**Hand-over after the visit to a machinery rental firm**

The firm leases machines by the season to upholsterers, garment makers and leather workshops. It wants an auto-feed laser cutter: a flatbed CO2 machine with one cutting head that draws cloth or leather off the roll and cuts it piece by piece. Each unit goes to a new site, and to new operators, several times a year. They want 120 a year.

**Work**
- Cutting area 1600 x 3000 mm, material up to 8 mm thick, 50 kg of it on the bed
- 100 W of laser power
- Head speed 500 mm/s both ways, with 2 m/s² acceleration
- Like pieces alike within 0.5 mm
- A fresh 3 m of material in under 30 s
- Ten hours a day, 250 days a year, for five years

**Site and transport**
- It travels in a lorry body 2.45 m wide inside
- At most 4.6 m long, 1.4 m high when closed, and 1000 kg
- Two people roll it into place; it must then stand steady on a concrete floor that is 5 mm out
- Working height 700 to 900 mm
- Lint, leather smoke and offcuts are everywhere. Offcuts must come out without tools

**Connections on site**
- 220 V single phase, 1500 W at most without chiller, air pump and extraction
- Extraction hoses of 150 mm, chiller hoses of 8 mm bore, air at 1 bar in 6 mm hose

**Operators**
- They want to see and reach the cloth along the bed between cuts
- Any cover lifted in daily use must take under 50 N and stay up by itself
- Lifting it must stop the laser, even with one fault in the switching
- A stop button at each end

**Our side:** we machine, weld, fold and coat in house, and have suppliers for castings, forgings, extrusions, plastic and rubber mouldings, grinding, springs and circuit boards.

---

## What the cloth and the lorry ask for

The cut area needs a little more than 1600 x 3000 mm of travel, inside a 2450 mm lorry. That leaves 425 mm a side for guides, drives, cables and skin. The moving bridge with tube, optics and cover should come to about 66 kg and the head to 2 kg (estimates).

- **Cutting:** 68 kg x 2 m/s² = 136 N, plus about 40 N of drag.
- **Feeding:** 50 kg of cloth and about 29 kg of belt, at a friction of 0.3, need 79 x 9.81 x 0.3 = 232 N.
- **Hitting an end stop:** ½ x 68 x 0.5² = 8.5 J.
- **Standing:** 780 kg plus 50 kg of cloth on four feet.

## Four choices that fix the layout

| Choice | Taken | Rejected, and why |
|---|---|---|
| Carrying the cloth | Wire belt sliding on slats, with suction below | Fixed table with a gripper: at a friction of 0.5 the cloth's front edge takes 50 x 9.81 x 0.5 = 245 N, which stretches knits, and offcuts stay on the table |
| Place of the laser tube | On the gantry | On the frame: the beam's length would vary by 1616 + 3010 mm instead of 1616 mm, and every move to a new site could upset its alignment |
| Driving the gantry | A motor and belt on each side | One motor with a 12 mm cross shaft: half of the 176 N puts 1.4 N m into 1924 mm of it, which twists by 0.0165 rad, or 0.26 mm at the belt, half of the 0.5 mm. It would also lie across the infeed |
| Covering the beam | A hood that rides on the gantry | A lid over the whole bed: 2.2 x 3.65 m of 1 mm steel weighs 63 kg and shuts off the cloth |

The hood leaves the bed open, so the cutting point isn't enclosed. That hazard stays open until the gantry has skirts round the head's path.

## A frame that survives moving

Two side frames of 80 x 80 mm tube, with walls of 4 mm above and 3 mm below, are joined by cross tubes and welded. Posts stand 1190 mm apart. Most tube walls are too thin to tap, so screws go into rivet nuts.

Welding warps the frame, so the gantry's rails don't sit on it directly. Each 20 mm profile rail lies on its own 40 x 60 x 6 mm beam, whose top is ground after its lugs are welded on. Shims at five lugs set it level. With 35 kg in the middle of a 1000 mm span the beam gives 343 x 1000³ / (48 x 210 000 x 407 000) = 0.08 mm.

## Gantry and drives

The front beam is a 100 x 50 mm aluminium extrusion. A 2 kg head at mid-span bends it by 20 x 1834³ / (48 x 69 000 x 560 000) = 0.07 mm. A 50 x 50 mm rear beam carries the tube.

All three belt drives share one layout: a 57 mm stepper, a 3:1 toothed belt and a pulley of 100 mm a turn. At 500 mm/s the motor turns at 900 rpm. With 200 steps a turn, one step is 100 / 600 = 0.17 mm; without the reduction it would be 0.5 mm.

| Axis | Needs | Gets at full speed |
|---|---|---|
| Gantry | 176 N | 2 x 0.9 N m x 3 x 0.9 / 0.0159 m = about 300 N |
| Head | 2 x 2 + about 20 N drag = 24 N | 150 N |
| Feed | 232 N x 0.057 m = 13 N m | 3 N m x 15 x 0.75 = 34 N m |

With 370 N in each belt strand, the nearer of two 6301 bearings, 38 mm apart, takes 740 x 62 / 38 = 1210 N; the short belt raises that to about 1360 N. The 12 mm shaft sees 740 x 24 / 170 = 105 MPa there. At its collar's sharp corner it sees 740 x 18 / 170 = 78 MPa, which the notch doubles to about 160; C45 bears some 270 MPa in rotating bending.

Rubber buffers stop the gantry. They meet solid blocks in its feet, above the guide blocks, so the guides' seals are never struck. Whether the two at each end, 20 mm thick, take the 8.5 J has to be worked out from their maker's data.

## Feeding without creases or leaks

The stainless belt runs over two 110 mm rubber-covered rollers. An 86 mm stepper turns the front one through a 15:1 worm gearbox. The rear roller slides back up to 25 mm to tension the belt. Twenty slats, 3 x 20 mm, carry it on ties 580 mm apart. If 500 N lies in a line across mid-span, each slat takes 25 N: 25 x 580 / 4 / 200 = 18 MPa.

Cloth enters at the rear, from a separate roll stand, under a bar 10 mm above the belt. Below the slats are perforated plates and three hoppers, each with a damper, so suction can follow the gantry. Scraps that pass the 8 mm gaps between the belt's wires and the plates' holes fall into drawers that pull out at the left; larger offcuts ride out over the front roller.

## Beam, head and lid

Two mirrors at the left turn the beam back along the front beam, and a third in the head turns it down through a 20 mm lens. The nozzle sets by hand from 4 to 32 mm above the belt.

The lid has three windows and two 180 N gas struts. A coded switch with two contacts stands at each end. One channel drops the laser's enable signal; the other opens a contactor in its mains supply.

## Pieces at 120 machines a year

This volume pays for jigs and simple extrusion dies (260 m of each beam section a year), but not for dedicated press tools or moulds.

| Pieces | Material | Process and what it asks |
|---|---|---|
| Frame | S235 | Sawn tube, square ends, drilled in jigs, welded, coated |
| Cabinets, hood, hoppers | DC01, 1 to 1.5 mm | Laser-cut and folded; side channels in two lengths |
| Doors, side panels | DC01, 1.2 mm | Punched, with pressed louvres |
| Support plates | Aluminium 5052 | Punched; one hole size repeats |
| Beams, gantry feet | Aluminium 6063 | Extruded, sawn, drilled; key holes above inner screws |
| Bearing blocks, carriage | Aluminium 6061 | Milled from plate in two set-ups |
| Drive shafts and their spacers | C45 | Turned; the shafts' flats are milled |
| Rollers | S235, NBR cover | Welded, hubs reamed in line, journals pressed in |
| Edge strips | Stainless 304 | Laser-cut, slotted for the frame's weld shrinkage |
| Windows | Acrylic | Laser-cut |

Bought: rails, belts, pulleys, motors, gearbox, ball bearings, wire belt, laser tube, optics, castors, dampers, struts and electrics.

## Cables, hoses and dust

Controller, drivers and supplies sit in a box in the front bay on the right, sealed against the side panel, with membrane entries, a filtered fan and a filter mat behind the panel's louvres. One cable chain in the right side takes water, air, mains and signals to the gantry; a smaller one takes air to the head. The laser's supply rides on the gantry, so the 30 kV leads stay there.

## Building and servicing

Weld and coat the frame, then fit hoppers, plates and slats, electrics, and the shimmed rail beams. Rollers and wire belt follow, then the side drives, gantry, head, tube, hood and lid. Cabinets and panels close it. Side panels and doors open the bays, and a hatch in the hood's back reaches the first mirror.

## Check against the brief

- **Cut area:** met, 1616 x 3010 mm between buffers; homing takes 5 mm.
- **Thickness 8 mm:** it passes, with 10 mm under the infeed bar; cutting through it is to be tested.
- **50 kg on the bed:** met, 18 MPa in the slats and, with the same line of load over one cross tube, 500 x 1740 / 8 / 4900 = 22 MPa there; the tube's S235 yields at 235 MPa, and the slats' 6063 at about 65 MPa even beside its welds.
- **Laser power:** met by the tube's rating of 100 W; its output is to be measured.
- **500 mm/s, 2 m/s²:** met by calculation; drag to be tested.
- **0.5 mm:** to be tested. There are no encoders, so lost steps show only at the next homing.
- **3 m in 30 s:** met, 20 s at 150 mm/s.
- **12 500 h:** drive bearings about 20 000 h by calculation; belts and guides to be tested. The laser tube is a wearing part.
- **Size in the lorry:** met, 2286 mm wide over spigots and stop button, 4105 mm long, 1206 mm high.
- **1000 kg:** to be tested. The 780 kg is the mass of another maker's machine of this bed size; this one may be heavier, so weigh the first one.
- **Rolling and standing:** the feet can lift 12 mm with full thread, so 5 mm is met. If a bad floor leaves two diagonal castors loaded, each takes 780 / 2 = 390 kg, or 1000 / 2 = 500 kg at the brief's limit. Castors rated for 350 kg would fall short of both, so these have nylon treads and are rated for 500 kg; the push is to be tested.
- **Working height:** met, 790 mm.
- **Lint and smoke:** to be tested. The electrics' box has a filtered fan, but the side panel's louvres open into it, so a foam mat covers them inside; the fan's flow is to be checked with it. The guides have only their end seals and no bellows.
- **Offcuts without tools:** met for larger ones, over the front roller, and for scraps that reach the drawers. Missed for small scraps that stay on the perforated plates, which are screwed down; the beam can set them alight there. Bigger holes alone won't do, since scraps lie on the metal between them: the plates must give way to sloping, unpainted covers on the cross tubes alone. Between those tubes and the slats there are only 4 mm, so a cover beside a tie would fall 4 mm in 20, or 11 degrees, and at a friction of 0.3 scraps slide only from 17. The bed's heights and the suction then left have to be worked out, and whether scraps clear the covers and the belt's lower run unlit is to be tested.
- **Supply:** met, 675 W of direct current at about 88% plus 550 W for the laser makes 1320 W.
- **Hoses:** met for extraction (150 mm spigots), water (9 mm nipples for 8 mm bore hose) and air (a push-in union for 6 mm hose, which would need an adapter on a 9 mm nipple).
- **Lid:** about 26 N to lift, held from 30 degrees; both to be tested.
- **Laser off with one fault:** two channels provide it; to be tested.
- **Stops at both ends:** met, front right and rear left.
- **Reach and view:** view met; reach missed, since the middle of the bed lies 1100 mm in from either side, beyond an arm's length. Would it suit the buyer to feed the cloth to the front and reach it there? The cutting point is open, so goggles for the 10.6 µm beam and tape to mark off the area travel with each unit. Guarding is missed. Skirts that stop the beam must hang from the gantry close round the head's path, to just above the cloth, with stray light measured; at the hood's back they would strike the infeed bar, and on the lid they would make it heavier to lift. The gantry can also hit an arm on the open bed: it needs soft contact strips front and back, clear of the lid, and motors that brake before their power is cut, since coasting takes 8.5 J / 40 N = 0.21 m. Braking at 2 m/s² takes 0.5² / (2 x 2) = 63 mm plus the switching time, and the strips must give more than that. A skirt's lower edge would meet a hand on the bed first, so skirts and strips have to be worked out together.
- **Frame sag:** the feet are 3534 mm apart. As separate beams the side rails would sag 5 to 6 mm; the posts reduce this. Measure it before making up the shims.

To the buyer: the model that follows doesn't yet have the sloping covers, the skirts, the contact strips or the braked stop. All of them must be in it before we release the machine.

design.py (build123d, millimetres) builds the pieces and their assembly, and ends with product, the parts list, where each made piece names the folder of its shop programs. Part 1 of 6:

FILE: design.py
"""Auto-feed CO2 laser cutter: a hooded gantry with one head over a wire conveyor, bed 1600 x 3000."""
from functools import cache
from math import acos, cos, degrees, dist, pi, radians, sin, tan

from build123d import *

X, Y, Z = Vector(1, 0, 0), Vector(0, 1, 0), Vector(0, 0, 1)
BOTH = (1, -1)  # right, left
COARSE = {3: 0.5, 4: 0.7, 5: 0.8, 6: 1, 8: 1.25, 12: 1.75, 16: 2}
CLEAR = {3: 3.4, 4: 4.5, 5: 5.5, 6: 6.6, 8: 9, 12: 13.5, 16: 17.5}
CLINCH_HOLE, STANDOFF_D, STUD_D = {4: 5.4, 5: 6.4}, 4.2, 5
SINK_D = 11.2  # for ISO 10642 M5
RIVET_HOLE, RIVET_L, RIVET_NECK = {4: 6, 5: 7, 6: 9, 8: 11}, {4: 8.5, 5: 9.5, 6: 12, 8: 14}, 3  # rivet nuts, where a tube's wall is too thin to tap
LEAD = 0.5  # lead-in of seats and shaft ends
SLOT = None  # in place of a corner radius: full round ends

# Welded frame; y = 0 is its front. Tubes are (width, height, wall)
HALF, SKIN = 1100, 1.5
LONG_R = 3  # inside the bends of long panels; other sheet is bent to a radius of its thickness
UNDER, TOP, FRAME_L = 108, 792, 3650
MAIN = 80
TOP_TUBE, MAIN_TUBE, SILL_TUBE, HEADER_TUBE = (MAIN, MAIN, 4), (MAIN, MAIN, 3), (60, 120, 2), (MAIN, 60, 3)
EDGE = 40
EDGE_TUBE, POST_TUBE, TIE_TUBE, BED_TUBE = (EDGE, EDGE, 2.5), (EDGE, MAIN, 2.5), (60, 60, 2), (60, 40, 2)
TUBE_INSIDE_R = 2
INNER = 870  # inner face of a side frame
SIDE_X, OUTSIDE = INNER + MAIN / 2, HALF - SKIN
EDGE_X = OUTSIDE - EDGE / 2
BAY_PITCH = (FRAME_L - MAIN) / 3
BAY = BAY_PITCH - MAIN
STATIONS = [MAIN / 2 + k * BAY_PITCH for k in range(4)]
BAYS = [y + BAY_PITCH / 2 for y in STATIONS[:3]]
HEADER_TOP = 620
HEADER_Z = HEADER_TOP - HEADER_TUBE[1] / 2
PLATE = 10  # shelves, take-up forks and pads
PAD_Y, PAD_W, PAD_FROM = 85, 130, 895
CASTOR_X, WHEEL_D, TRAIL = 962, 75, 24
CASTOR_HOLES, WHEEL_W = (71, 71), 45
LEVELLER_Y, LEVELLER_D, LEVELLER_LIFT, LEVELLER_L, LEVELLER_HOLE = 58, 50, 62, 120, 20
LEVELLER_AT = (EDGE_X - CASTOR_X, LEVELLER_Y - PAD_Y)
BASE_T, BASE_SCREW_Z, BASE_PITCH = 6, 118, 100
BOSS = (16, 6, 12)  # weld boss, tapped through

# Front cabinets and rear cabinets: the corners of the outer skin, (y, z)
CAB_IN, CAB_TOP, CAB_DEPTH = INNER - 2, 934, 55
CAB_X, CAB_W = (CAB_IN + HALF) / 2, HALF - CAB_IN
STRIP_TOP, LOW_CREASE, HIGH_CREASE, NOSE = 132, 409, 836, -157
FRONT_SKIN = [(CAB_DEPTH, CAB_TOP), (3, CAB_TOP), (NOSE, HIGH_CREASE), (NOSE, LOW_CREASE), (-BASE_T - SKIN, STRIP_TOP), (-BASE_T - SKIN, UNDER)]
TAIL = -270  # from the frame's rear
REAR_SKIN = [FRONT_SKIN[0], (-160, CAB_TOP), (TAIL, HIGH_CREASE), (TAIL, LOW_CREASE), *FRONT_SKIN[4:]]
CHEEK_SCREWS = [(30, 250), (30, 690)]
JOURNAL_SLOT, SOCKET_SLOT = 40, 36  # a socket reaches the take-up nuts from behind
PANEL_HOLE = 22.5  # for 22 mm panel devices to IEC 60947-5-1
SWITCH_Y, SWITCH_Z = -50, {"stop": 745, "key": 680, "start": 625, "usb": 570}
ISOLATOR_Z, UNION_Z, UNION_PITCH, GLAND_Z, UNION_D, GLAND_D = 700, 560, 55, 470, 16, 20
KEYPAD, KEYPAD_BACK, KEYPAD_SCREWS, KEY_FIELD, KEY_FIELD_Z = (186, 128, 6), (160, 104, 24), (174, 100), (169, 108), 5
DISPLAY, DISPLAY_AT, KEY, ARROW_AT, ARROW_R = (98, 60), (-22, 19), (16, 11, 1.5), (61, -12), 11
KEY_COLUMNS, KEY_ROWS = [-46 + 23 * k for k in range(4)], (-24, -41)
DARK_KEYS = [(x, KEY_ROWS[0]) for x in KEY_COLUMNS] + [(x, KEY_ROWS[1]) for x in KEY_COLUMNS[:2]] + [(x, y) for x in (47, 75) for y in (15, -41)]
RED_KEYS, GREEN_KEYS = [(-69, -33), (KEY_COLUMNS[2], KEY_ROWS[1])], [(KEY_COLUMNS[3], KEY_ROWS[1])]

# Doors, side panels and side channels
DOOR_T, DOOR_W, DOOR_H, DOOR_RIM = 1.2, 1728, 329, 15
DOOR_Z = UNDER + SILL_TUBE[1] + DOOR_H / 2
LOUVRE, LOUVRE_PITCH, DOOR_LOUVRES, DOOR_LOUVRE_Z = (58, 14, 5), (112, 42), 14, -66
PULL, PULL_CUP, PULL_RECESS, PULL_X, PULL_Z = (90, 36, 2), (72, 24, 13), (58, 21, 8), 556, 116
PULL_HOLE = (PULL_CUP[0] + 0.4, PULL_CUP[1] + 0.4)
MAGNET_L, TAB, TAB_X, TAB_HOLE = 16, (30, 5, 46), 780, 32
PANEL_W, PANEL_LAP, PANEL_LOUVRES, PANEL_LOUVRE_Z, PANEL_PULL_Z = BAY - 4, 32, 8, -190, 220
LOUVRE_MAT = (870, 76, 8)  # it keeps lint out of the electrics' box
PANEL_Z, OPENING_H = (UNDER + TOP) / 2, TOP - UNDER - 2 * EDGE
PANEL_SCREWS = [(y, s * (OPENING_H + EDGE) / 2) for y in (-480, 0, 480) for s in BOTH]
CHANNEL_TOP, CHANNEL_LIP, CHANNEL_SCREW_X = 932, 30, 1066
CHANNEL_L = FRAME_L / 2 - CAB_DEPTH - 2  # each side in two lengths, which the brake can bend
CHANNEL_Y = [FRAME_L / 2 + s * (CHANNEL_L + 1) / 2 for s in (-1, 1)]
CHANNEL_SCREWS = [410 * k for k in range(-2, 3)]
TRAY_L, TRAY_W, TRAY_H, TRAY_SCREW, TRAY_SLOT, TRAY_SLOT_X = 1150, 102, 35, (-35, 565), (64, 90), 8
GROMMET_R = 10
TRAY_X = (INNER + MAIN + OUTSIDE - EDGE) / 2 + 1

# Conveyor
ROLLER_Y, ROLLER_Z, ROLLER_D, ROLLER_L = -40, 732, 110, 1704
TAIL_ROLLER_Y, TAKE_UP = 3750, 25
SHELL_D, SHELL_WALL, COVER_BORE, HUB_D, HUB_L, HUB_SPIGOT = 100, 3, 100.4, 76, 10, 20  # the cover slides on over wet glue
JOURNAL_D, STUB_D, STUB_COLLAR, STUB_OUT, DRIVE_OUT = 25, 30, 19, 72, 196  # from the shell's end
END_WASHER, END_THREAD = (37, CLEAR[12], 6), 22
KEY_SIZE, KEY_SEAT, KEY_AT = (8, 7, 50), 4, 152  # DIN 6885 A
WIRE_D, WIRE_PITCH, BELT_BAYS, BELT_BAY, LINK_W, LINK_T = 1.6, 9.6, 20, 83, 4, 1.4
SLAT_TOP, SLAT, SLAT_FROM, SLAT_TO, SLAT_MITRE = ROLLER_Z + ROLLER_D / 2, (3, 20), 20, 3690, 60
SLAT_RAMP = SLAT[1] * tan(radians(SLAT_MITRE))  # the wires ride up a slat's ends
BELT_EDGE_X = BELT_BAYS * BELT_BAY / 2
TRACK, TRACK_PLAY, FLARE_L, FLARE_ANGLE, FLARE_R = (3, 25), 4, 80, 15, 30  # flat bars that keep the wire belt in its track, flared where it runs in
TRACK_X = BELT_EDGE_X + LINK_W / 2 + TRACK_PLAY + TRACK[0] / 2
TIE_BAR, TIE_SCREWS = (20, 4), (-8 * BELT_BAY, 0, 8 * BELT_BAY)
BED_TOP = SLAT_TOP - SLAT[1] - TIE_BAR[1]
BED_PITCH = 580
BED_Y = [90 + BED_PITCH * k for k in range(7)]
TRACK_L = BED_Y[-1] - BED_Y[0] + 2 * TIE_BAR[0]
SUPPORT, SUPPORT_SCREWS = (2 * INNER - 4, BED_PITCH - TIE_BAR[0] - 4, 1.5), (1500, 540)  # unpainted, since the spent beam lands on them
SUCTION_D, SUCTION_GRID, SUCTION_PITCH = 25, (BELT_BAYS - 1, 5), (BELT_BAY, 110)  # midway between the slats
RETURN_D, RETURN_WALL = 25, 2
RETURN_Z = ROLLER_Z - ROLLER_D / 2 - WIRE_D - LINK_T - RETURN_D / 2
STRIP_IN, STRIP_OUT, STRIP_FROM, STRIP_TO, STRIP_NOSE, STRIP_SCREW_X = 826, 896, 130, 3410, 30, 886
STRIP_SCREWS = [185 + 280 * k for k in range(12)]
STRIP_SLOT = (CLEAR[4], 7)  # room for what the top rails shrink in welding
BAR_Y, BAR_TUBE, BAR_FOOT, BAR_SCREW_X, BAR_KEY_HOLE = 3475, (40, 20, 2), (24, 40, 8), 884, 11
GUIDE_L, GUIDE_X, GUIDE_SCREWS, GUIDE_SKIN = 780, 420, (-330, 0, 330), [(-18, 0), (24, 0), (70, 30)]
BEARING_X, BEARING_PLATE_T, FLANGE_HOLES, FLANGE_HOLE, FLANGE_T, FLANGE_WASHER = 885, 12, 99, 16, 16, (24, 13, 2.5)  # UCFL205
FORK_X, FORK_GAP, FORK_L, FORK_LOW, FORK_SCREWS, FORK_ROOT = 887, 76, 200, 668, (-51, 49), 30
EYE, EYE_SIZE, EYE_HOLE, NUT_WINDOW, FORK_GROOVE = 62, (51, 32), 19, (36, 52, 32), 12  # UCT205
JACK_BAR, JACK_ROD_L, JACK_WASHER = (30, 15), 105, (30, 17, 3)
FORK_PLATE_T = 4  # it closes the top rail and seats the fork
INSERT_D, INSERT_L, INSERT_FROM, INSERT_BALLS, INSERT_SCREW = 34, 34, 2, 14, 30
DRIVE_COLLAR = BEARING_X + INSERT_FROM - ROLLER_L / 2  # the end screw clamps gearbox, spacer and insert against this shoulder
GEARBOX_X, GEARBOX_W, GEARBOX_BOLTS, WORM_Y, WORM_FLANGE, WORM_SCREW, WORM_RATIO = 1004, 92, 60, 50, 80, 20, 15  # NMRV050
BIG_MOTOR, BIG_HOLES, BIG_PILOT, BIG_SHAFT, BIG_FLANGE = (86, 118), 69.6, 73, (14, 32), 10  # NEMA 34
ARM_T, ARM_REACH = 4, 140
BUSH_D, BUSH_NECK, BUSH_T, BUSH_SLEEVE, BUSH_WASHER = 24, 18, 6, (12, 8.4), (24, 8.4, 2)  # two rubber bushes let the gearbox follow the journal
BUSH_L = ARM_T + 2 * BUSH_T

# Suction hoppers
HOPPER_T, HOPPER_L, HOPPER_FLOOR, HOPPER_FLAT, HOPPER_SKIRT, HOPPER_SCREWS = 1, 1734, 260, 360, 705, (-700, 0, 700)
PACKING = (3, 30)  # rubber strips, picked to suit, fill the play between a hopper and the headers
HOPPER_W, HOPPER_KNEE = BAY - 2 * PACKING[0], 555
HOPPER_TOP, BAFFLE_LOW = 668, 682  # the belt returns between them, with 6 at most on either side: no finger is drawn in
HOPPER_SKIN = [(-HOPPER_W / 2, HOPPER_TOP), (-HOPPER_W / 2, HOPPER_KNEE), (-HOPPER_FLAT / 2, HOPPER_FLOOR), (HOPPER_FLAT / 2, HOPPER_FLOOR), (HOPPER_W / 2, HOPPER_KNEE), (HOPPER_W / 2, HOPPER_TOP)]
WIPER, WIPER_GAP, WEAR_STRIP, WEAR_TOP, HOPPER_SEAL = (2, 30), 0.5, (6, 13), 5, 20  # they shut each zone off from the next and from the room
DRAWER, DRAWER_T, DRAWER_FRONT, DRAWER_OPENING = (HOPPER_L, 338, 45), 0.8, (330, 60), (346, 68)
DRAWER_Z = HOPPER_FLOOR + HOPPER_T + DRAWER_FRONT[1] / 2
DUCT_D, DUCT_Z, DUCT_L, DUCT_SCREWS, DAMPER_AT = 150, 440, 290, 150, 120  # a spigot stands 58 out of its panel, for the hose and its clip

# Profile rails and blocks, HG series
RAIL_PITCH, RAIL_END, SEAL_T = 60, 20, 6
HG20 = dict(w=20, h=17.5, length=3460, screw=5, hole=6, sink=(9.5, 8.5), block=(44, 77, 30), lift=4.6, holes=(32, 36))
HG15 = dict(w=15, h=15, length=1720, screw=4, hole=4.5, sink=(7.5, 5.3), block=(34, 61, 28), lift=4.3, holes=(26, 26))
RAIL_X, RAIL_FROM, RAIL_OVERHANG, RAIL_TUBE = 917, 85, 40, (40, 60, 6)
RAIL_SEAT = 0.5  # taken off a beam's top after welding, and left bare; ground, since it is too long for the mill
SHIM_T = 1.5  # a pack at each lug, made up to set the seat level and parallel to the bed
RAIL_Z, RAIL_Y = TOP + SHIM_T + RAIL_TUBE[1] - RAIL_SEAT, RAIL_FROM + HG20["length"] / 2
STOP, STOP_W, STOP_SCREWS, BUFFER, BUFFER_Z = (30, 40), 36, (12, 9), 20, 30
GANTRY_STOP, GANTRY_BUFFER_Z, STRIKER, STRIKER_SCREWS = (30, 55), 47, (20, 32, 25), (9, 23)  # the Y buffers meet solid blocks in the feet, above the guide blocks' seals
LUG, LUG_Y, LUG_SCREW_X, LUG_HOLE = (25, 50, 12), (100, 1100, 2100, 3100, 3550), 884, 10  # room to set the rails parallel

# Belt drives, alike on all three: u runs along the shaft from the long belt's middle, v toward the motor
PULLEY_TEETH, BELT_PITCH, BELT_T, Y_BELT_W, X_BELT_W = 20, 5, 2.15, 25, 15  # HTD 5M
PULLEY_D, WHEEL_60_D, PINION_D = 30.7, 56.5, 18.3  # over the teeth
BELT_R = PULLEY_D / 2 + BELT_T
CARRIAGE_T = 8
AXLE_Z = HG15["block"][2] + CARRIAGE_T + BELT_R
BLOCK_U, BLOCK_T, MOTOR_WALL, MOTOR_V, EAR = 18, 54, 6, 71, 14
BLOCK_EAR, IDLER_EAR = (24, 6.5), (20, 4.5)  # length, root radius
TOWER, TOWER_TOP = (-24, 104), AXLE_Z + 33
BLOCK_SCREW_U, BLOCK_SCREWS = BLOCK_U + 15, (TOWER[0] - BLOCK_EAR[0] / 2, TOWER[1] + BLOCK_EAR[0] / 2)
MOTOR_U, MOTOR_STEP, MOTOR_SLIDE, PILOT_SLOT = BLOCK_U + BLOCK_T - MOTOR_WALL, 34, 4, 39
# Two 6301, 38 apart: with 370 N in each strand the nearer bears 1360 N, and lasts 20000 h at full speed
BALL_RACE, SPACER_L, WHEEL_SPACER_L, RETAINER_T, RETAINER, RETAINER_HOLE = (12, 37, 12), 26, 10, 2, (46, 46), 31
RETAINER_SCREWS, RETAINER_THREAD = [(sv * 17, sz * 17) for sv in BOTH for sz in BOTH], 10
SEAT_DEPTH = 2 * BALL_RACE[2] + SPACER_L
WHEEL_U, SHORT_BELT, FLANGE, HUB = BLOCK_U + SEAT_DEPTH + WHEEL_SPACER_L, (15, 1.3), 1.2, 9  # HTD 267-3M-15
WHEEL_W_ALL = SHORT_BELT[0] + 3
SHAFT_D, SHAFT_FROM, SHAFT_TO, COLLAR_D, COLLAR_U, FLAT_DEPTH = 12, -24, WHEEL_U + WHEEL_W_ALL + HUB, 18, 14, 1
SHAFT_FLATS = [(SHAFT_FROM, -8), (SHAFT_TO - 12, SHAFT_TO)]
MOTOR, MOTOR_HOLES, MOTOR_PILOT, MOTOR_SHAFT = (57, 76), 47.14, 38.1, (8, 30)  # NEMA 23
IDLER_T, IDLER_TOWER, IDLER_TOP, IDLER_SLOT, IDLER_SCREW = 20, 52, AXLE_Z + 14, (22.4, 8.4), 36
CLAMP_L, CLAMP_T, CLAMP_PITCH = 56, 6, 36
Y_BELT_X, Y_IDLER_Y, Y_PULLEY_Y = RAIL_X + 45, -20, 3650
SHELF_TOP = TOP + PLATE
FRONT_SHELF, REAR_SHELF, CABLE_HOLE = (925, 1090, -85, 42), (878, 1090, 3597, 3850), (935, 3800, 24)

# Gantry: y is measured from the front face of its front beam
GANTRY_Y = 2663
FOOT, FOOT_WALL, FOOT_FLOOR, FOOT_ROOF, FOOT_FROM, FOOT_TO, FOOT_KEY_HOLE = (50, 60), 4, 5, 8, 0, 410, 9
FOOT_Z = RAIL_Z + HG20["block"][2]
BLOCKS_Y = (FOOT_FROM + HG20["block"][1] / 2, FOOT_TO - HG20["block"][1] / 2)
BEAM_Z, BEAM_L, BEAM_W, BEAM_H, BEAM_WALL, BEAM_ROOF = FOOT_Z + FOOT[1], 2166, 100, 50, 4, 6
BEAM_TOP, REAR_BEAM_Y = BEAM_Z + BEAM_H, FOOT_TO - BEAM_H
BEAM_SCREWS, REAR_BEAM_SCREW, KEY_HOLE = (20, 78), REAR_BEAM_Y + BEAM_H / 2, 14
TONGUE_Y, TONGUE_W, TONGUE_ENDS, TONGUE_SCREWS = 200, 60, (20, 22), (-18, 18)
TONGUE_T = FOOT_Z - (SHELF_TOP + AXLE_Z + BELT_R)
DECK_T, DECK_RIM, DECK_SCREWS, DECK_HOLE = 1.2, 42, (-750, -250, 250, 750), (1018, 215, 62, 60)
X_RAIL_Y, X_BELT_Y, X_PULLEY_X, X_IDLER_X = 21, 55, -900, 915
HEAD_X, HEAD_Y, CARRIAGE_W, CARRIAGE_Y = -266, -30, 64, (-56, 96)
CARRIAGE_Z = BEAM_TOP + HG15["block"][2]
SENSOR, SENSOR_HOLES = (18, 18, 36), ((-5.5, 8), (5.5, 8))
FLAG, FLAG_Y, FLAG_SCREW_Z, FLAG_PITCH, FLAG_T, FLAG_FOOT = (30, 62), 100, 25, 16, 2, 16
HEAD_FLAG, HEAD_FLAG_Y, HEAD_FLAG_PITCH = (24, 16), -10, 12
SENSOR_GAP, HOME_MARGIN = 2, 5  # a steel flag creeps over each home switch, and trips it that far before the buffer
Y_SENSOR_Y = RAIL_FROM + HG20["length"] - BUFFER - HOME_MARGIN - FOOT_TO + FLAG_Y + FLAG[0] / 2
X_SENSOR_X = BUFFER + HOME_MARGIN - FLAG_FOOT - HG15["length"] / 2

# Cable chains: (width, height, bend radius, pitch, lower run, upper run)
Y_CHAIN, Y_CHAIN_X, Y_CHAIN_FIXED = (64, 36, 55, 45, 1350, 290), 1018, 1895
X_CHAIN, X_CHAIN_Y, X_CHAIN_END = (26, 20, 55, 28, 588, 308), 177, 128
CHAIN_END, CHAIN_SCREWS = (36, 5), (10, 26)
X_CHAIN_FIXED = HEAD_X + X_CHAIN_END - X_CHAIN[5] + X_CHAIN[4]
ARM_Y, ARM_W, ARM_SCREW_Z, CHAIN_ARM_T = Y_CHAIN_FIXED + Y_CHAIN[4] - Y_CHAIN[5] - GANTRY_Y + CHAIN_END[0] / 2, 56, 42, 3
ARM_KNEE, ARM_PITCH = (48, 12), 32
HANGER_Y, HANGER_T, HANGER_W, HANGER_PITCH = 80, 2, 48, 32

# Optics and head. A mirror unit's origin is the middle of its mirror; the beam passes along -x and -z
MIRROR_D, MIRROR_T, MIRROR_LIP, MIRROR_GAP, APERTURE, SPRING_HOLE = 25, 3, 2, 3, 22, 3.6
RING_D, RING_H, RING_BORE, RING_SLOT, RING_THREAD_L = 27, 6, 18, (2, 1.5), 4  # M27 x 1
MOUNT_LEG, MOUNT_BAR, MOUNT_PLATE, MOUNT_BORE, MOUNT_PCD = 26, (40, 50), (50, 8), 16, 41
ADJUSTERS, SPRING_SCREWS = [(19, 19), (19, -19), (-19, 0)], [(6, 19), (6, -19)]
SPRING = dict(wire=0.8, outer=6, active_coils=6, free_length=15, fitted_length=12)
MOUNT_SCREWS = [(-MOUNT_PCD / 2, 0), (0, MOUNT_PCD / 2), (0, -MOUNT_PCD / 2)]
LIGHT_Z, MIRROR_X, STAND_T, STAND_SCREWS = CARRIAGE_Z + CARRIAGE_T + MOUNT_LEG, -1030, 3, ((-5, 45), (-5, 68))
TUBE_D, TUBE_L, TUBE_FROM, TUBE_Y = 80, 1600, -960, REAR_BEAM_Y + HEAD_Y
SADDLE_X, SADDLE_T, SADDLE_W, SADDLE_SCREW, SADDLE_BACK, LINER_T, CAP_EAR = (-610, 290), 24, 66, 58, 75, 2, 12
SADDLE_GAP, SADDLE_HEEL, SADDLE_SCREWS, TUBE_TRAVEL = 1, 25, [(67, -24), (67, -42)], 6  # slots let each end of the tube move so far, up and sideways
BRACKET_T, BRACKET_Y, BRACKET_H, BRACKET_FOOT, BRACKET_SCREWS = 3, (46, 78), 52, 42, [(18, 62), (33, 62)]
SUPPLY, SUPPLY_AT = (260, 92, 160), (-850, 240)
FOCUS, NOZZLE_GAP, FOCUS_RANGE = 51, 6, (-2, 26)
WORK_Z = SLAT_TOP + WIRE_D + LINK_T
LENS_D, LENS_T, LENS_Z, SEAL_SEAT = 20, 2, WORK_Z + FOCUS, 1.2
NOZZLE_THREAD, NOZZLE_THREAD_L, NOZZLE_CONE, AIR_Z, AIR_THREAD = 22, 8, 16, 24, (9.728, 0.907)  # M22 x 1; G1/8
NOZZLE_BORES = ((14, 16), (8, 8), (5, 2), (2.5, 0))  # they step down round the beam's cone to a short lip, where an 11 mm beam is 1.6 wide
LENS_SEAT, NOZZLE_SPIGOT = LENS_D + 0.1, (LENS_D, 4)  # one bore centres the lens and the nozzle
NOZZLE_Z = WORK_Z + NOZZLE_GAP
NOZZLE_L = LENS_Z - NOZZLE_Z
LENS_TUBE_D, LENS_TUBE_BORE, WAIST_D, LENS_COLLAR, LENS_TUBE_Z = 25, 16, 23, (26, 28), LENS_Z - NOZZLE_THREAD_L - NOZZLE_SPIGOT[1]
LENS_TUBE_L = CARRIAGE_Z - FOCUS_RANGE[1] - LENS_TUBE_Z
SLEEVE_D, SLEEVE_L, SLEEVE_FLANGE, THUMB_Z = 33, 84, (50, 5), 975

# Hood
HOOD_T, HOOD_FRONT, HOOD_TOP, HOOD_FACET, FACET_R, HOOD_LIP, HOOD_SKIRT = 1, -80, 1192, (15, 35), 8, 15, 950
BACK_LIP = 35  # welded to both hood ends, it carries the gas struts' thrust on the hinges
HINGE_Y, HINGE_X, HINGE, HINGE_R, HINGE_SCREWS, HINGE_GAP = 247, (-909, 0, 909), (56, 30, 5), 7, (18, 20), 1.5
HINGE_BAR, STAY_SCREWS, STAY_KEY_HOLE = (50, 65, 4), [(s * 18, 394) for s in BOTH], 6  # flat bar under both leaves of a hinge
WINDOW, WINDOW_PITCH, WINDOW_Z, PANE_LAP, PANE_T = (630, 96), 706, 1077, 12, 3
END_FLANGE, END_RELIEF, END_SCREW_X, END_SCREWS, BACK_SCREWS = 40, 6, 1072, (25, 75), (-1000, -500, 0, 500, 1000)
HATCH, HATCH_AT, HATCH_COVER, HATCH_SCREWS = (120, 100), (-1025, 75), (140, 136), (90, 120)  # for setting the first mirror

# A tube and two ribs make the lid stiff in twist; a gas strut and a coded safety switch stand at each end. Places are (y, z) over the beams
LID_TUBE, RIB_T, RIB_W, RIB_TO, RIB_FOOT = (25, 25, 1.5), 3, 30, 215, 8
STRUT_ON_LID, STRUT_ON_HOOD, STRUT_PAD = (192, 177), (115, 20), (40, 30, 20)
STRUT_OPEN, STRUT_SHUT = 270, dist(STRUT_ON_LID, STRUT_ON_HOOD)
STRUT_D, STRUT_ROD, STRUT_BODY, STRUT_BORE, STRUT_EYE, STRUT_PIN = 15, 6, (20, 145), (13, 24, 135), (16, 9.6), (8, 10, 11)
RIB_X, STRUT_X = OUTSIDE - STRUT_PAD[2] + BOSS[2], OUTSIDE - STRUT_PAD[2] - STRUT_PIN[1] / 2
LID_SWITCH, LID_SWITCH_HOLES, LID_SWITCH_AT, LID_SWITCH_GAP, SWITCH_PAD_W = (36, 26, 13), ((-11, 19), (11, 19)), (-10, 167), 3, 16

# Electrics in the front bay on the right: (y, z) on their plate, and (length, width, height)
BACKPLATE, BACKPLATE_T = (1090, 596), 2
BACKPLATE_X = INNER + MAIN + BACKPLATE_T
BACKPLATE_SCREWS = [(BAYS[0] + y, PANEL_Z + s * 280) for y in (-480, 0, 480) for s in BOTH]
UPPER_ROW, DUCT_ROW, LOWER_ROW = 495, 385, 275
BOX, BOX_AT, BOX_SEAL = (1078, 390, 140), (BAYS[0], DUCT_ROW), (6, 8)  # walls on the plate close the electrics in, and seal against the side panel
ENTRY, ENTRY_X, ENTRY_PITCH = (60, 112), 1020, (18, 16)  # membrane plates in both end walls; each cable has its (column, row, diameter)
FRONT_ENTRY = {"keypad": (1, 5, 6), "usb": (2, 4, 5), "start": (1, 1, 4), "stop": (0, 0, 4)}
REAR_ENTRY = {"right motor": (0, 0, 7), "mains": (1, 0, 9), "cross motor": (2, 0, 7), "left motor": (0, 1, 7), "rear stop": (1, 1, 4), "laser mains": (2, 1, 7),
              "feed motor": (0, 2, 8), "left home": (1, 2, 4), "cross home": (2, 2, 4), "damper 1": (0, 3, 5), "right home": (1, 3, 4), "right lid": (2, 3, 4),
              "damper 2": (0, 4, 5), "air valve": (1, 4, 4), "left lid": (2, 4, 4), "damper 3": (0, 5, 5), "flow switch": (1, 5, 4), "laser control": (2, 5, 5)}
DRIVER, DRIVERS_AT = (34, 104, 76), [(190 + 60 * k, UPPER_ROW) for k in range(4)]
CONTROLLER, CONTROLLER_AT, CONTROLLER_SOCKETS = (170, 120, 32), (560, UPPER_ROW), {"keypad": (-70, 10), "usb": (-70, -10)}
BOARD, BOARD_AT, BOARD_HOLES, BOARD_LIFT = (100, 70, 1.6), (790, UPPER_ROW), (90, 60), 8
PLUGS = {"supply": (-33, -26), "flow switch": (-17, -26), "right lid": (3, -26), "left lid": (28, -26), "control": (-24, 26), "laser": (3, 26), "coil": (30, 26)}
FAN, FAN_HOLES, FAN_AT, FAN_FILTER_T = (120, 25), 105, (1040, UPPER_ROW), 10
DUCT, DUCT_AT, DUCT_FIXING = (900, 40, 40), (600, DUCT_ROW), 400
DRIVE_SUPPLY, DRIVE_SUPPLY_AT = (215, 115, 50), (260, LOWER_ROW)
LOGIC_SUPPLY, LOGIC_SUPPLY_AT = (130, 98, 30), (490, LOWER_ROW)
DIN_L, DIN_AT, DIN_FIXING, DIN = 320, (760, LOWER_ROW), 148, (35, 7.5)  # TH35, IEC 60715
BREAKER_Y, CONTACTORS_Y, TERMINALS_Y = 860, (745, 797), 668
FILTER, FILTER_AT, EARTH_AT = (80, 50, 35), (1040, LOWER_ROW), (690, 215)
PANEL_EARTH, INLET_EARTH, FRAME_EARTH_Z, EARTH_WASHER, BOSS_WASHER = (-490, -230), 55, 250, (10, 5.3, 1), (11, 6.4, 1)  # toothed washers, on lands masked from the coat
GANTRY_EARTH_X = 1040
DECK_EARTH, LID_EARTH, HOOD_EARTH, FRONT_BEAM_EARTH, REAR_BEAM_EARTH = ((GANTRY_EARTH_X, y) for y in (320, 205, 320, 75, REAR_BEAM_SCREW))
FLOW_SWITCH, FLOW_Z, AIR_VALVE, VALVE_Z = (30, 60, 30), 500, (28, 50, 40), 380
UNIT_EAR, UNIT_EAR_T = 7, 2


# ---------------------------------------------------------------- features

def on(at, z_dir, x_dir=None):
    return Location(Plane(Vector(at), x_dir=x_dir, z_dir=z_dir))


def grid(pitch_x, pitch_y):
    return [(sx * pitch_x / 2, sy * pitch_y / 2) for sx in BOTH for sy in BOTH]


def block(x0, x1, y0, y1, z0, z1, mode=Mode.ADD):
    with Locations(((x0 + x1) / 2, (y0 + y1) / 2, (z0 + z1) / 2)):
        Box(abs(x1 - x0), abs(y1 - y0), abs(z1 - z0), mode=mode)


def rods(d, points, along, length, mode=Mode.ADD):
    with Locations(*[on(p, along) for p in points]):
        Cylinder(d / 2, length, align=(Align.CENTER, Align.CENTER, Align.MIN), mode=mode)


def holes(d, points, along, depth):
    rods(d, points, along, depth, Mode.SUBTRACT)


def blind_tapped(d, points, along, depth):
    """A thread of that depth, the tap drill three pitches deeper, and the drill's point."""
    core, drilled = d - COARSE[d], depth + 3 * COARSE[d]
    holes(d, points, along, depth)
    holes(core, points, along, drilled)
    with Locations(*[on(Vector(p) + Vector(along) * drilled, along) for p in points]):
        Cone(core / 2, 0, 0.3 * core, align=(Align.CENTER, Align.CENTER, Align.MIN), mode=Mode.SUBTRACT)


def outline(plane, corners):
    """A sketch through corners (x, y), or (x, y, radius) where they are rounded."""
    with BuildSketch(plane) as sketch:
        Polygon(*[c[:2] for c in corners], align=None)
        for c in corners:
            if len(c) > 2:
                fillet(sketch.vertices().sort_by_distance((c[0], c[1], 0))[0], c[2])
    return sketch.sketch


def rounded(plane, w, h, r, points=((0, 0),)):
    with BuildSketch(plane) as sketch:
        with Locations(*points):
            if r is SLOT:
                SlotOverall(max(w, h), min(w, h), rotation=90 * (h > w))
            else:
                RectangleRounded(w, h, r)
    return sketch.sketch


def sides(points, t, r=None):
    """Both faces of a sheet that lies to the left of a line through the points, bent to an inner radius of r, or of a point's third number."""
    p, inner = [Vector(*q[:2]) for q in points], [q[2] if len(q) > 2 else r or t for q in points]
    ways = [(b - a).normalized() for a, b in zip(p, p[1:])]
    near, far = [], []
    for q, r, a, b in zip(p, inner, ways[:1] + ways, ways + ways[-1:]):
        turn = a.cross(b).Z
        across = q + Z.cross(a + b) * (t / (1 + a.dot(b)))
        radii = ((), ()) if abs(turn) < 1e-9 else ((r + t,), (r,)) if turn > 0 else ((r,), (r + t,))
        near.append((q.X, q.Y, *radii[0]))
        far.append((across.X, across.Y, *radii[1]))
    return near, far


def folded(plane, points, t, r=None):
    near, far = sides(points, t, r)
    return outline(plane, near + far[::-1])


def turned(profile, mode=Mode.ADD):
    """Revolves (diameter, z) corners about z."""
    revolve(outline(Plane.XZ, [(d / 2, z) for d, z in profile]), Axis.Z, mode=mode)


def box_tube(plane, size, length):
    w, h, wall = size
    with BuildSketch(plane) as section:
        RectangleRounded(w, h, wall + TUBE_INSIDE_R)
        RectangleRounded(w - 2 * wall, h - 2 * wall, TUBE_INSIDE_R, mode=Mode.SUBTRACT)
    return extrude(section.sketch, length, dir=plane.z_dir)


ALONG_Y = Plane((0, 0, 0), x_dir=X, z_dir=Y)
ACROSS = Plane.YZ.offset(-INNER)


def pan(length, width, rim, t):
    """A sheet on z = 0 with all four edges folded up."""
    for plane, a, b in ((Plane.XZ, length, width), (Plane.YZ, width, length)):
        extrude(folded(plane, [(-a / 2, rim), (-a / 2, 0), (a / 2, 0), (a / 2, rim)], t, LONG_R), b / 2 - LONG_R - t, both=True)


def louvre_points(count, y):
    return [((k - (count - 1) / 2) * LOUVRE_PITCH[0], y + s * LOUVRE_PITCH[1] / 2) for s in BOTH for k in range(count)]


def louvre_hood():
    length, w, h = LOUVRE
    with BuildPart() as hood:
        extrude(outline(Plane.YZ, [(-w / 2, 0), (w / 2, 0), (w / 2, h)]), length / 2, both=True)
        extrude(outline(Plane.XZ, [(-length / 2, 0), (length / 2, 0), (length / 2 - h, h), (h - length / 2, h)]), w, both=True, mode=Mode.INTERSECT)
    return hood.part


def louvres(points, t):
    """Pressed inward, open toward the top."""
    hood = louvre_hood()
    with Locations(*[(x, y, t) for x, y in points]):
        add(hood)
    with Locations(*points):
        add(hood, mode=Mode.SUBTRACT)


def rail_holes(rail):
    count = round((rail["length"] - 2 * RAIL_END) / RAIL_PITCH) + 1
    return [(k - (count - 1) / 2) * RAIL_PITCH for k in range(count)]


def stop_holes(rail):
    return [(s * (rail["length"] / 2 + STOP_SCREWS[0]), a * STOP_SCREWS[1]) for s in BOTH for a in BOTH]


def unit_ears(size, upright=False):
    return [(0, s * (size[1] / 2 + UNIT_EAR)) if upright else (s * (size[0] / 2 + UNIT_EAR), 0) for s in BOTH]


def about(centre, points):
    return [(centre[0] + x, centre[1] + y) for x, y in points]


UNIT_SCREWS = {
    "ear": [p for at in DRIVERS_AT for p in about(at, unit_ears(DRIVER, True))]
    + [p for at, size in ((CONTROLLER_AT, CONTROLLER), (DRIVE_SUPPLY_AT, DRIVE_SUPPLY), (LOGIC_SUPPLY_AT, LOGIC_SUPPLY), (FILTER_AT, FILTER)) for p in about(at, unit_ears(size))]
    + about(DUCT_AT, [(-DUCT_FIXING, 0), (DUCT_FIXING, 0)]),
    "rail": about(DIN_AT, [(-DIN_FIXING, 0), (DIN_FIXING, 0)]),
    "fan": about(FAN_AT, grid(FAN_HOLES, FAN_HOLES)),
}
BACKPLATE_NUTS = [p for group in UNIT_SCREWS.values() for p in group]


# ---------------------------------------------------------------- frame: MIG-welded tube, powder coated

def make_top_rail_right():
    with BuildPart() as rail:
        add(make_top_rail_left())
        mirror(about=Plane.YZ, mode=Mode.REPLACE)
        holes(RIVET_HOLE[5], [(MAIN / 2, y, z - TOP + MAIN / 2) for y, z in BACKPLATE_SCREWS if z > PANEL_Z], -X, TOP_TUBE[2])
    return rail.part


def make_top_rail_left():
    with BuildPart() as rail:
        box_tube(ALONG_Y, TOP_TUBE, FRAME_L)
        for d, x, row in ((RIVET_HOLE[8], LUG_SCREW_X, LUG_Y), (4, STRIP_SCREW_X, STRIP_SCREWS), (RIVET_HOLE[6], BAR_SCREW_X, [BAR_Y])):
            holes(d, [(SIDE_X - x, y, MAIN / 2) for y in row], -Z, TOP_TUBE[2])
    return rail.part


def make_bottom_rail_left():
    with BuildPart() as rail:
        box_tube(ALONG_Y, MAIN_TUBE, FRAME_L)
    return rail.part


def make_bottom_rail_right():
    with BuildPart() as rail:
        add(make_bottom_rail_left())
        holes(RIVET_HOLE[5], [(MAIN / 2, y, z - UNDER - MAIN / 2) for y, z in BACKPLATE_SCREWS if z < PANEL_Z], -X, MAIN_TUBE[2])
    return rail.part


def make_post():
    with BuildPart() as post:
        box_tube(Plane.XY, MAIN_TUBE, TOP - UNDER - 2 * MAIN)
    return post.part


SERVICE_SCREWS = [(y, at + z) for at, size in ((FLOW_Z, FLOW_SWITCH), (VALVE_Z, AIR_VALVE)) for z, y in unit_ears(size)]


def make_service_post():
    with BuildPart() as post:
        add(make_post())
        holes(RIVET_HOLE[4], [(MAIN / 2, y, z - UNDER - MAIN) for y, z in SERVICE_SCREWS], -X, MAIN_TUBE[2])
    return post.part


def make_boss():
    outside, thread, length = BOSS
    with BuildPart() as boss:
        rods(outside, [(0, 0, 0)], Z, length)
        holes(thread, [(0, 0, 0)], Z, length)
    return boss.part


def make_sill():
    with BuildPart() as sill:
        box_tube(ACROSS, SILL_TUBE, 2 * INNER)
    return sill.part


def make_tie():
    with BuildPart() as tie:
        box_tube(ACROSS, TIE_TUBE, 2 * INNER)
    return tie.part


def make_end_header():
    with BuildPart() as header:
        box_tube(ACROSS, HEADER_TUBE, 2 * INNER)
        holes(RIVET_HOLE[5], [(x, MAIN / 2, 0) for x in HOPPER_SCREWS], -Y, HEADER_TUBE[2])
    return header.part


def make_mid_header():
    with BuildPart() as header:
        add(make_end_header())
        holes(RIVET_HOLE[5], [(x, -MAIN / 2, 0) for x in HOPPER_SCREWS], Y, HEADER_TUBE[2])
    return header.part


def make_bed_member():
    screws = [(x, 0) for x in TIE_SCREWS] + grid(SUPPORT_SCREWS[0], BED_PITCH - SUPPORT_SCREWS[1])
    with BuildPart() as member:
        box_tube(ACROSS, BED_TUBE, 2 * INNER)
        holes(RIVET_HOLE[4], [(x, y, BED_TUBE[1] / 2) for x, y in screws], -Z, BED_TUBE[2])
    return member.part


def make_return_bar():
    with BuildPart() as bar:
        rods(RETURN_D, [(-INNER, 0, 0)], X, 2 * INNER)
        holes(RETURN_D - 2 * RETURN_WALL, [(-INNER, 0, 0)], X, 2 * INNER)
    return bar.part


def edge_rail():
    box_tube(ALONG_Y.offset(-FRAME_L / 2), EDGE_TUBE, FRAME_L)
    holes(RIVET_HOLE[5], [(EDGE / 2, bay + y - FRAME_L / 2, 0) for bay in BAYS for y, z in PANEL_SCREWS if z > 0], -X, EDGE_TUBE[2])


def make_upper_edge_rail():
    with BuildPart() as rail:
        edge_rail()
        holes(RIVET_HOLE[4], [(CHANNEL_SCREW_X - EDGE_X, c + y - FRAME_L / 2, EDGE / 2) for c in CHANNEL_Y for y in CHANNEL_SCREWS], -Z, EDGE_TUBE[2])
    return rail.part


def make_lower_edge_rail():
    with BuildPart() as rail:
        edge_rail()
        holes(LEVELLER_HOLE, [(0, s * (FRAME_L / 2 - LEVELLER_Y), EDGE / 2) for s in BOTH], -Z, EDGE)
    return rail.part


def make_edge_post():
    with BuildPart() as post:
        box_tube(Plane.XY, POST_TUBE, OPENING_H)
    return post.part


def make_corner_post():
    with BuildPart() as post:
        add(make_edge_post())
        holes(RIVET_HOLE[5], [(EDGE / 2, s * (y - MAIN / 2), z - UNDER - EDGE) for y, z in CHEEK_SCREWS for s in BOTH], -X, POST_TUBE[2])
    return post.part


def make_drive_post():
    with BuildPart() as post:
        add(make_corner_post())
        holes(RIVET_HOLE[8], [(0, MAIN / 2, ROLLER_Z - ARM_REACH - UNDER - EDGE)], -Y, POST_TUBE[2])
    return post.part


def make_outrigger():
    with BuildPart() as piece:
        box_tube(Plane.YZ, (MAIN, EDGE, POST_TUBE[2]), OUTSIDE - EDGE - INNER - MAIN)
        holes(RIVET_HOLE[4], [(TRAY_X + TRAY_SCREW[0] - INNER - MAIN, s * (BAY_PITCH / 2 - TRAY_SCREW[1]), EDGE / 2) for s in BOTH], -Z, POST_TUBE[2])
    return piece.part


def make_corner_pad():
    with BuildPart() as pad:
        extrude(rounded(Plane.XY, OUTSIDE - PAD_FROM, PAD_W, 6, [((OUTSIDE + PAD_FROM) / 2 - CASTOR_X, 0)]), PLATE / 2, both=True)
        holes(8, [(x, y, PLATE / 2) for x, y in grid(*CASTOR_HOLES)], -Z, PLATE)
        holes(16, [(*LEVELLER_AT, PLATE / 2)], -Z, PLATE)
    return pad.part


def make_base_plate():
    with BuildPart() as plate:
        block(INNER - CAB_X, CAB_X - INNER, -BASE_T, 0, 0, EDGE)
        holes(4, [(k * BASE_PITCH, -BASE_T, BASE_SCREW_Z - UNDER) for k in (-1, 0, 1)], Y, BASE_T)
    return plate.part


def make_door_tab():
    w, t, h = TAB
    with BuildPart() as tab:
        block(-w / 2, w / 2, 0, t, 0, h)
        holes(5, [(0, 0, TAB_HOLE)], Y, t)
    return tab.part


def make_bearing_plate():
    front, half = FRONT_SHELF[2] - ROLLER_Y, SHELF_TOP - ROLLER_Z
    with BuildPart() as plate:
        extrude(outline(Plane.YZ, [(-ROLLER_Y, -half), (-ROLLER_Y, half), (front, half, 10), (front, -half, 10)]), BEARING_PLATE_T, dir=X)
        extrude(rounded(Plane.YZ, STUB_D + 4 - 2 * front, STUB_D + 4, SLOT, [(front, 0)]), BEARING_PLATE_T, dir=X, mode=Mode.SUBTRACT)
        holes(12, [(0, 0, s * FLANGE_HOLES / 2) for s in BOTH], X, BEARING_PLATE_T)
    return plate.part


def make_fork_plate():
    with BuildPart() as plate:
        block(-MAIN / 2, MAIN / 2, 0, FORK_PLATE_T, FORK_LOW - ROLLER_Z, TOP - 2 - ROLLER_Z)
    return plate.part


def make_take_up_fork():
    low, high, gap = FORK_LOW - ROLLER_Z, TOP - ROLLER_Z, FORK_GAP / 2 + 0.3
    with BuildPart() as fork:
        extrude(outline(Plane.YZ, [(FORK_PLATE_T, low), (FORK_L, low), (FORK_L, -gap), (FORK_ROOT, -gap, 8), (FORK_ROOT, gap, 8), (FORK_L, gap), (FORK_L, high), (FORK_PLATE_T, high)]), PLATE / 2, both=True)
        blind_tapped(5, [(0, FORK_L, z) for z in FORK_SCREWS], -Y, 12)
    return fork.part


def shelf(size):
    x0, x1, y0, y1 = size
    extrude(rounded(Plane.XY, x1 - x0, y1 - y0, 6, [((x0 + x1) / 2 - SIDE_X, (y0 + y1) / 2)]), PLATE / 2, both=True)


def make_front_shelf():
    with BuildPart() as plate:
        shelf(FRONT_SHELF)
        holes(6, [(Y_BELT_X + BLOCK_U + IDLER_T / 2 - SIDE_X, Y_IDLER_Y + s * IDLER_SCREW, PLATE / 2) for s in BOTH], -Z, PLATE)
    return plate.part


def make_rear_shelf():
    x0, x1, y0, y1 = REAR_SHELF
    with BuildPart() as plate:
        shelf((x0, x1, y0 - FRAME_L, y1 - FRAME_L))
        holes(6, [(Y_BELT_X + BLOCK_SCREW_U - SIDE_X, Y_PULLEY_Y + v - FRAME_L, PLATE / 2) for v in BLOCK_SCREWS], -Z, PLATE)
        holes(CABLE_HOLE[2], [(CABLE_HOLE[0] - SIDE_X, CABLE_HOLE[1] - FRAME_L, PLATE / 2)], -Z, PLATE)
    return plate.part


# ---------------------------------------------------------------- skin: cabinets, doors, channels

def wrap(skin):
    extrude(folded(Plane.YZ, skin, SKIN), CAB_W / 2 - SKIN, both=True)
    holes(CLEAR[4], [(k * BASE_PITCH, -BASE_T, BASE_SCREW_Z) for k in (-1, 0, 1)], -Y, SKIN)


def cheek(skin, back):
    extrude(outline(Plane.YZ, sides(skin, SKIN)[0] + back), SKIN / 2, both=True)


def outer_cheek(skin):
    cheek(skin, [(CAB_DEPTH, UNDER)])
    holes(CLEAR[5], [(-SKIN / 2, y, z) for y, z in CHEEK_SCREWS], X, SKIN)


def journal_slot(y):
    extrude(rounded(Plane.YZ, 2 * (CAB_DEPTH - y) + JOURNAL_SLOT, JOURNAL_SLOT, SLOT, [(CAB_DEPTH, ROLLER_Z)]), SKIN, both=True, mode=Mode.SUBTRACT)


SLOPE = Vector(0, FRONT_SKIN[1][0] - NOSE, CAB_TOP - HIGH_CREASE)
DESK = Plane(Vector(0, NOSE, HIGH_CREASE) + SLOPE / 2, x_dir=X, z_dir=X.cross(SLOPE))


def make_left_cabinet():
    with BuildPart() as cabinet:
        wrap(FRONT_SKIN)
    return cabinet.part


def make_right_cabinet():
    with BuildPart() as cabinet:
        wrap(FRONT_SKIN)
        extrude(rounded(DESK, KEYPAD_BACK[0] + 1, KEYPAD_BACK[1] + 1, 3), SKIN, both=True, mode=Mode.SUBTRACT)
        holes(CLEAR[3], [DESK.from_local_coords(p) for p in grid(*KEYPAD_SCREWS)], -DESK.z_dir, SKIN)
    return cabinet.part


def make_inner_cheek():
    with BuildPart() as plate:
        cheek(FRONT_SKIN, [(0, UNDER), (0, HEADER_TOP + 2), (CAB_DEPTH, HEADER_TOP + 2)])
        journal_slot(ROLLER_Y)
    return plate.part


def make_left_cheek():
    with BuildPart() as plate:
        outer_cheek(FRONT_SKIN)
    return plate.part


def make_switch_cheek():
    with BuildPart() as plate:
        outer_cheek(FRONT_SKIN)
        holes(PANEL_HOLE, [(-SKIN / 2, SWITCH_Y, z) for z in SWITCH_Z.values()], X, SKIN)
    return plate.part


def rear_wrap(side):
    wrap(REAR_SKIN)
    holes(PANEL_HOLE, [(0, TAIL, ISOLATOR_Z)], Y, SKIN)
    extrude(rounded(Plane.XZ.offset(-TAIL), 2 * SOCKET_SLOT, SOCKET_SLOT, SLOT, [(side * (CAB_X - FORK_X + SOCKET_SLOT / 2), ROLLER_Z)]), SKIN, dir=Y, mode=Mode.SUBTRACT)


def make_rear_cabinet():
    with BuildPart() as cabinet:
        rear_wrap(-1)
    return cabinet.part


def make_inlet_cabinet():
    with BuildPart() as cabinet:
        rear_wrap(1)
        holes(STUD_D, [(INLET_EARTH, TAIL, GLAND_Z)], Y, SKIN)
        holes(UNION_D + 0.5, [(k * UNION_PITCH, TAIL, UNION_Z) for k in (-1, 0, 1)], Y, SKIN)
        holes(GLAND_D + 0.5, [(0, TAIL, GLAND_Z)], Y, SKIN)
    return cabinet.part


def make_rear_inner_cheek():
    with BuildPart() as plate:
        cheek(REAR_SKIN, [(0, UNDER), (0, TOP + 2), (CAB_DEPTH, TOP + 2)])
        journal_slot(FRAME_L - TAIL_ROLLER_Y - TAKE_UP)
    return plate.part


def make_rear_outer_cheek():
    with BuildPart() as plate:
        outer_cheek(REAR_SKIN)
    return plate.part


def make_door():
    """Its outside lies on z = 0; y is up."""
    with BuildPart() as door:
        pan(DOOR_W, DOOR_H, DOOR_RIM, DOOR_T)
        for s in BOTH:
            block(s * PULL_X - PULL_HOLE[0] / 2, s * PULL_X + PULL_HOLE[0] / 2, PULL_Z - PULL_HOLE[1] / 2, PULL_Z + PULL_HOLE[1] / 2, 0, DOOR_T, Mode.SUBTRACT)
        louvres(louvre_points(DOOR_LOUVRES, DOOR_LOUVRE_Z), DOOR_T)
    return door.part


def panel():
    w, h = PANEL_W / 2, OPENING_H / 2
    extrude(folded(Plane.XZ, [(-w, DOOR_RIM), (-w, 0), (w, 0), (w, DOOR_RIM)], DOOR_T), h - 4, both=True)
    block(2 * DOOR_T - w, w - 2 * DOOR_T, -h - PANEL_LAP, h + PANEL_LAP, 0, DOOR_T)
    block(-PULL_HOLE[0] / 2, PULL_HOLE[0] / 2, PANEL_PULL_Z - PULL_HOLE[1] / 2, PANEL_PULL_Z + PULL_HOLE[1] / 2, 0, DOOR_T, Mode.SUBTRACT)
    holes(CLEAR[6], [(x, y, 0) for x, y in PANEL_SCREWS], Z, DOOR_T)


def make_side_panel():
    with BuildPart() as sheet:
        panel()
        holes(STUD_D, [PANEL_EARTH], Z, DOOR_T)
        louvres(louvre_points(PANEL_LOUVRES, PANEL_LOUVRE_Z), DOOR_T)
    return sheet.part


def make_outlet_panel():
    with BuildPart() as sheet:
        panel()
        holes(DUCT_D + 14, [(0, DUCT_Z - PANEL_Z, 0)], Z, DOOR_T)
        extrude(rounded(Plane.XY, *DRAWER_OPENING, 3, [(0, DRAWER_Z - PANEL_Z)]), DOOR_T, dir=Z, mode=Mode.SUBTRACT)
    return sheet.part


def make_side_channel():
    h = CHANNEL_TOP - TOP
    with BuildPart() as channel:
        extrude(folded(Plane.XZ, [(-EDGE - SKIN, 0), (0, 0), (0, h), (-CHANNEL_LIP, h), (-CHANNEL_LIP, h - CHANNEL_LIP)], SKIN, LONG_R), CHANNEL_L / 2, both=True)
        holes(CLEAR[4], [(CHANNEL_SCREW_X - HALF, y, 0) for y in CHANNEL_SCREWS], Z, SKIN)
    return channel.part

def make_cable_tray():
    w = TRAY_W / 2
    with BuildPart() as tray:
        extrude(folded(Plane.XZ, [(-w, TRAY_H), (-w, 0), (w, 0), (w, TRAY_H)], DOOR_T), TRAY_L / 2, both=True)
        extrude(rounded(Plane.XY, *TRAY_SLOT, GROMMET_R, [(TRAY_SLOT_X, 0)]), DOOR_T, dir=Z, mode=Mode.SUBTRACT)
        holes(CLEAR[4], [(TRAY_SCREW[0], s * TRAY_SCREW[1], 0) for s in BOTH] + [(Y_CHAIN_X - TRAY_X, Y_CHAIN_FIXED + y - BAYS[1], 0) for y in CHAIN_SCREWS], Z, DOOR_T)
    return tray.part


# ---------------------------------------------------------------- suction

def make_hopper():
    with BuildPart() as hopper:
        extrude(folded(Plane.YZ, HOPPER_SKIN, HOPPER_T, LONG_R), HOPPER_L / 2, both=True)
        holes(CLEAR[6], [(x, -HOPPER_W / 2, HEADER_Z) for x in HOPPER_SCREWS], Y, HOPPER_W)
    return hopper.part


def make_hopper_end():
    with BuildPart() as end:
        extrude(outline(Plane.YZ, sides(HOPPER_SKIN, HOPPER_T, LONG_R)[0][1:-1] + [(s * HOPPER_W / 2, HOPPER_SKIRT) for s in BOTH]), DOOR_T, dir=X)
    return end.part


def make_outlet_end():
    with BuildPart() as end:
        add(make_hopper_end())
        block(0, DOOR_T, -DRAWER[1] / 2 - 2, DRAWER[1] / 2 + 2, HOPPER_FLOOR, HOPPER_FLOOR + DRAWER[2] + 3, Mode.SUBTRACT)
        holes(DUCT_D - 2, [(0, 0, DUCT_Z)], X, DOOR_T)
        holes(CLINCH_HOLE[5], [(0, y, DUCT_Z + z) for y, z in grid(DUCT_SCREWS, DUCT_SCREWS)], X, DOOR_T)
    return end.part


def make_hopper_packing():
    t, w = PACKING
    with BuildPart() as strip:
        block(-HOPPER_L / 2, HOPPER_L / 2, -w / 2, w / 2, 0, t)
        holes(CLEAR[6], [(x, 0, 0) for x in HOPPER_SCREWS], Z, t)
    return strip.part


def make_baffle():
    with BuildPart() as baffle:
        block(-HOPPER_L / 2, HOPPER_L / 2, -SKIN, 0, 0, BED_TOP - BED_TUBE[1] - BAFFLE_LOW)
    return baffle.part


def make_lower_baffle():
    """It closes the gap between a header and its return bar."""
    with BuildPart() as baffle:
        block(-HOPPER_L / 2, HOPPER_L / 2, -SKIN / 2, SKIN / 2, 0, RETURN_Z - RETURN_D / 2 - HEADER_TOP)
    return baffle.part


def make_wiper():
    t, h = WIPER
    with BuildPart() as wiper:
        block(-HOPPER_L / 2, HOPPER_L / 2, 0, t, 0, h)
    return wiper.part


def make_scrap_drawer():
    with BuildPart() as drawer:
        pan(*DRAWER, DRAWER_T)
    return drawer.part


def make_drawer_front():
    """It reaches from the drawer's end out to the panel's face; its legs stop at the hopper."""
    (w, h), reach = DRAWER_FRONT, OUTSIDE - HOPPER_L / 2
    with BuildPart() as front:
        extrude(folded(Plane.XY, [(0, w / 2), (-reach, w / 2), (-reach, -w / 2), (0, -w / 2)], DOOR_T), h / 2, both=True)
        block(-reach, DOOR_T - reach, -PULL_HOLE[0] / 2, PULL_HOLE[0] / 2, -PULL_HOLE[1] / 2, PULL_HOLE[1] / 2, Mode.SUBTRACT)
    return front.part


def make_support_plate():
    with BuildPart() as plate:
        with BuildSketch():
            Rectangle(*SUPPORT[:2])
            with GridLocations(*SUCTION_PITCH, *SUCTION_GRID):
                Circle(SUCTION_D / 2, mode=Mode.SUBTRACT)
            with Locations(*grid(*SUPPORT_SCREWS)):
                Circle(CLEAR[5] / 2, mode=Mode.SUBTRACT)
        extrude(amount=SUPPORT[2])
    return plate.part


# ---------------------------------------------------------------- conveyor

def make_slat():
    (t, h), length = SLAT, SLAT_TO - SLAT_FROM
    with BuildPart() as slat:
        extrude(outline(Plane.YZ, [(0, -h), (length, -h), (length - SLAT_RAMP, 0), (SLAT_RAMP, 0)]), t / 2, both=True)
    return slat.part


def make_belt_guide():
    (t, h), angle = TRACK, radians(FLARE_ANGLE)
    with BuildPart() as guide:
        extrude(folded(Plane.XY, [(t / 2, 0), (t / 2, TRACK_L), (t / 2 + FLARE_L * sin(angle), TRACK_L + FLARE_L * cos(angle))], t, FLARE_R), h / 2, both=True)
    return guide.part


def make_slat_tie():
    half = TRACK_X + TRACK[0] / 2 + 4
    with BuildPart() as tie:
        block(-half, half, -TIE_BAR[0] / 2, TIE_BAR[0] / 2, 0, TIE_BAR[1])
        holes(CLEAR[5], [(x, 0, 0) for x in TIE_SCREWS], Z, TIE_BAR[1])
    return tie.part


def make_roller_shell():
    with BuildPart() as shell:
        rods(SHELL_D, [(0, 0, -ROLLER_L / 2)], Z, ROLLER_L)
        holes(SHELL_D - 2 * SHELL_WALL, [(0, 0, -ROLLER_L / 2)], Z, ROLLER_L)
    return shell.part


def make_roller_cover():
    with BuildPart() as cover:
        rods(ROLLER_D, [(0, 0, -ROLLER_L / 2)], Z, ROLLER_L)
        holes(COVER_BORE, [(0, 0, -ROLLER_L / 2)], Z, ROLLER_L)
    return cover.part


HUB_OUTSIDE = [(HUB_D - 2, HUB_L), (HUB_D, HUB_L - 1), (HUB_D, 0), (SHELL_D - 2 * SHELL_WALL - 0.2, 0), (SHELL_D - 2 * SHELL_WALL - 0.2, -HUB_SPIGOT)]
PRESS_D = JOURNAL_D + 0.045  # s6: the hubs are reamed in line after welding, and the journals pressed in cold
JOURNAL_SPIGOT = [(PRESS_D - 2 * LEAD, -HUB_SPIGOT), (PRESS_D, 2 - HUB_SPIGOT), (PRESS_D, HUB_L), (STUB_D, HUB_L)]


def make_roller_hub():
    with BuildPart() as hub:
        turned(HUB_OUTSIDE + [(JOURNAL_D, -HUB_SPIGOT), (JOURNAL_D, HUB_L)])
    return hub.part


def journal_outside(end, collar):
    d = JOURNAL_D - 0.01  # h6, for inserts with set screws
    return [(d - 2, end), (d, end - 1), (d, collar), (STUB_D, collar)]


def make_journal():
    with BuildPart() as journal:
        turned([(0, STUB_OUT)] + journal_outside(STUB_OUT, STUB_COLLAR) + JOURNAL_SPIGOT[::-1] + [(0, -HUB_SPIGOT)])
    return journal.part
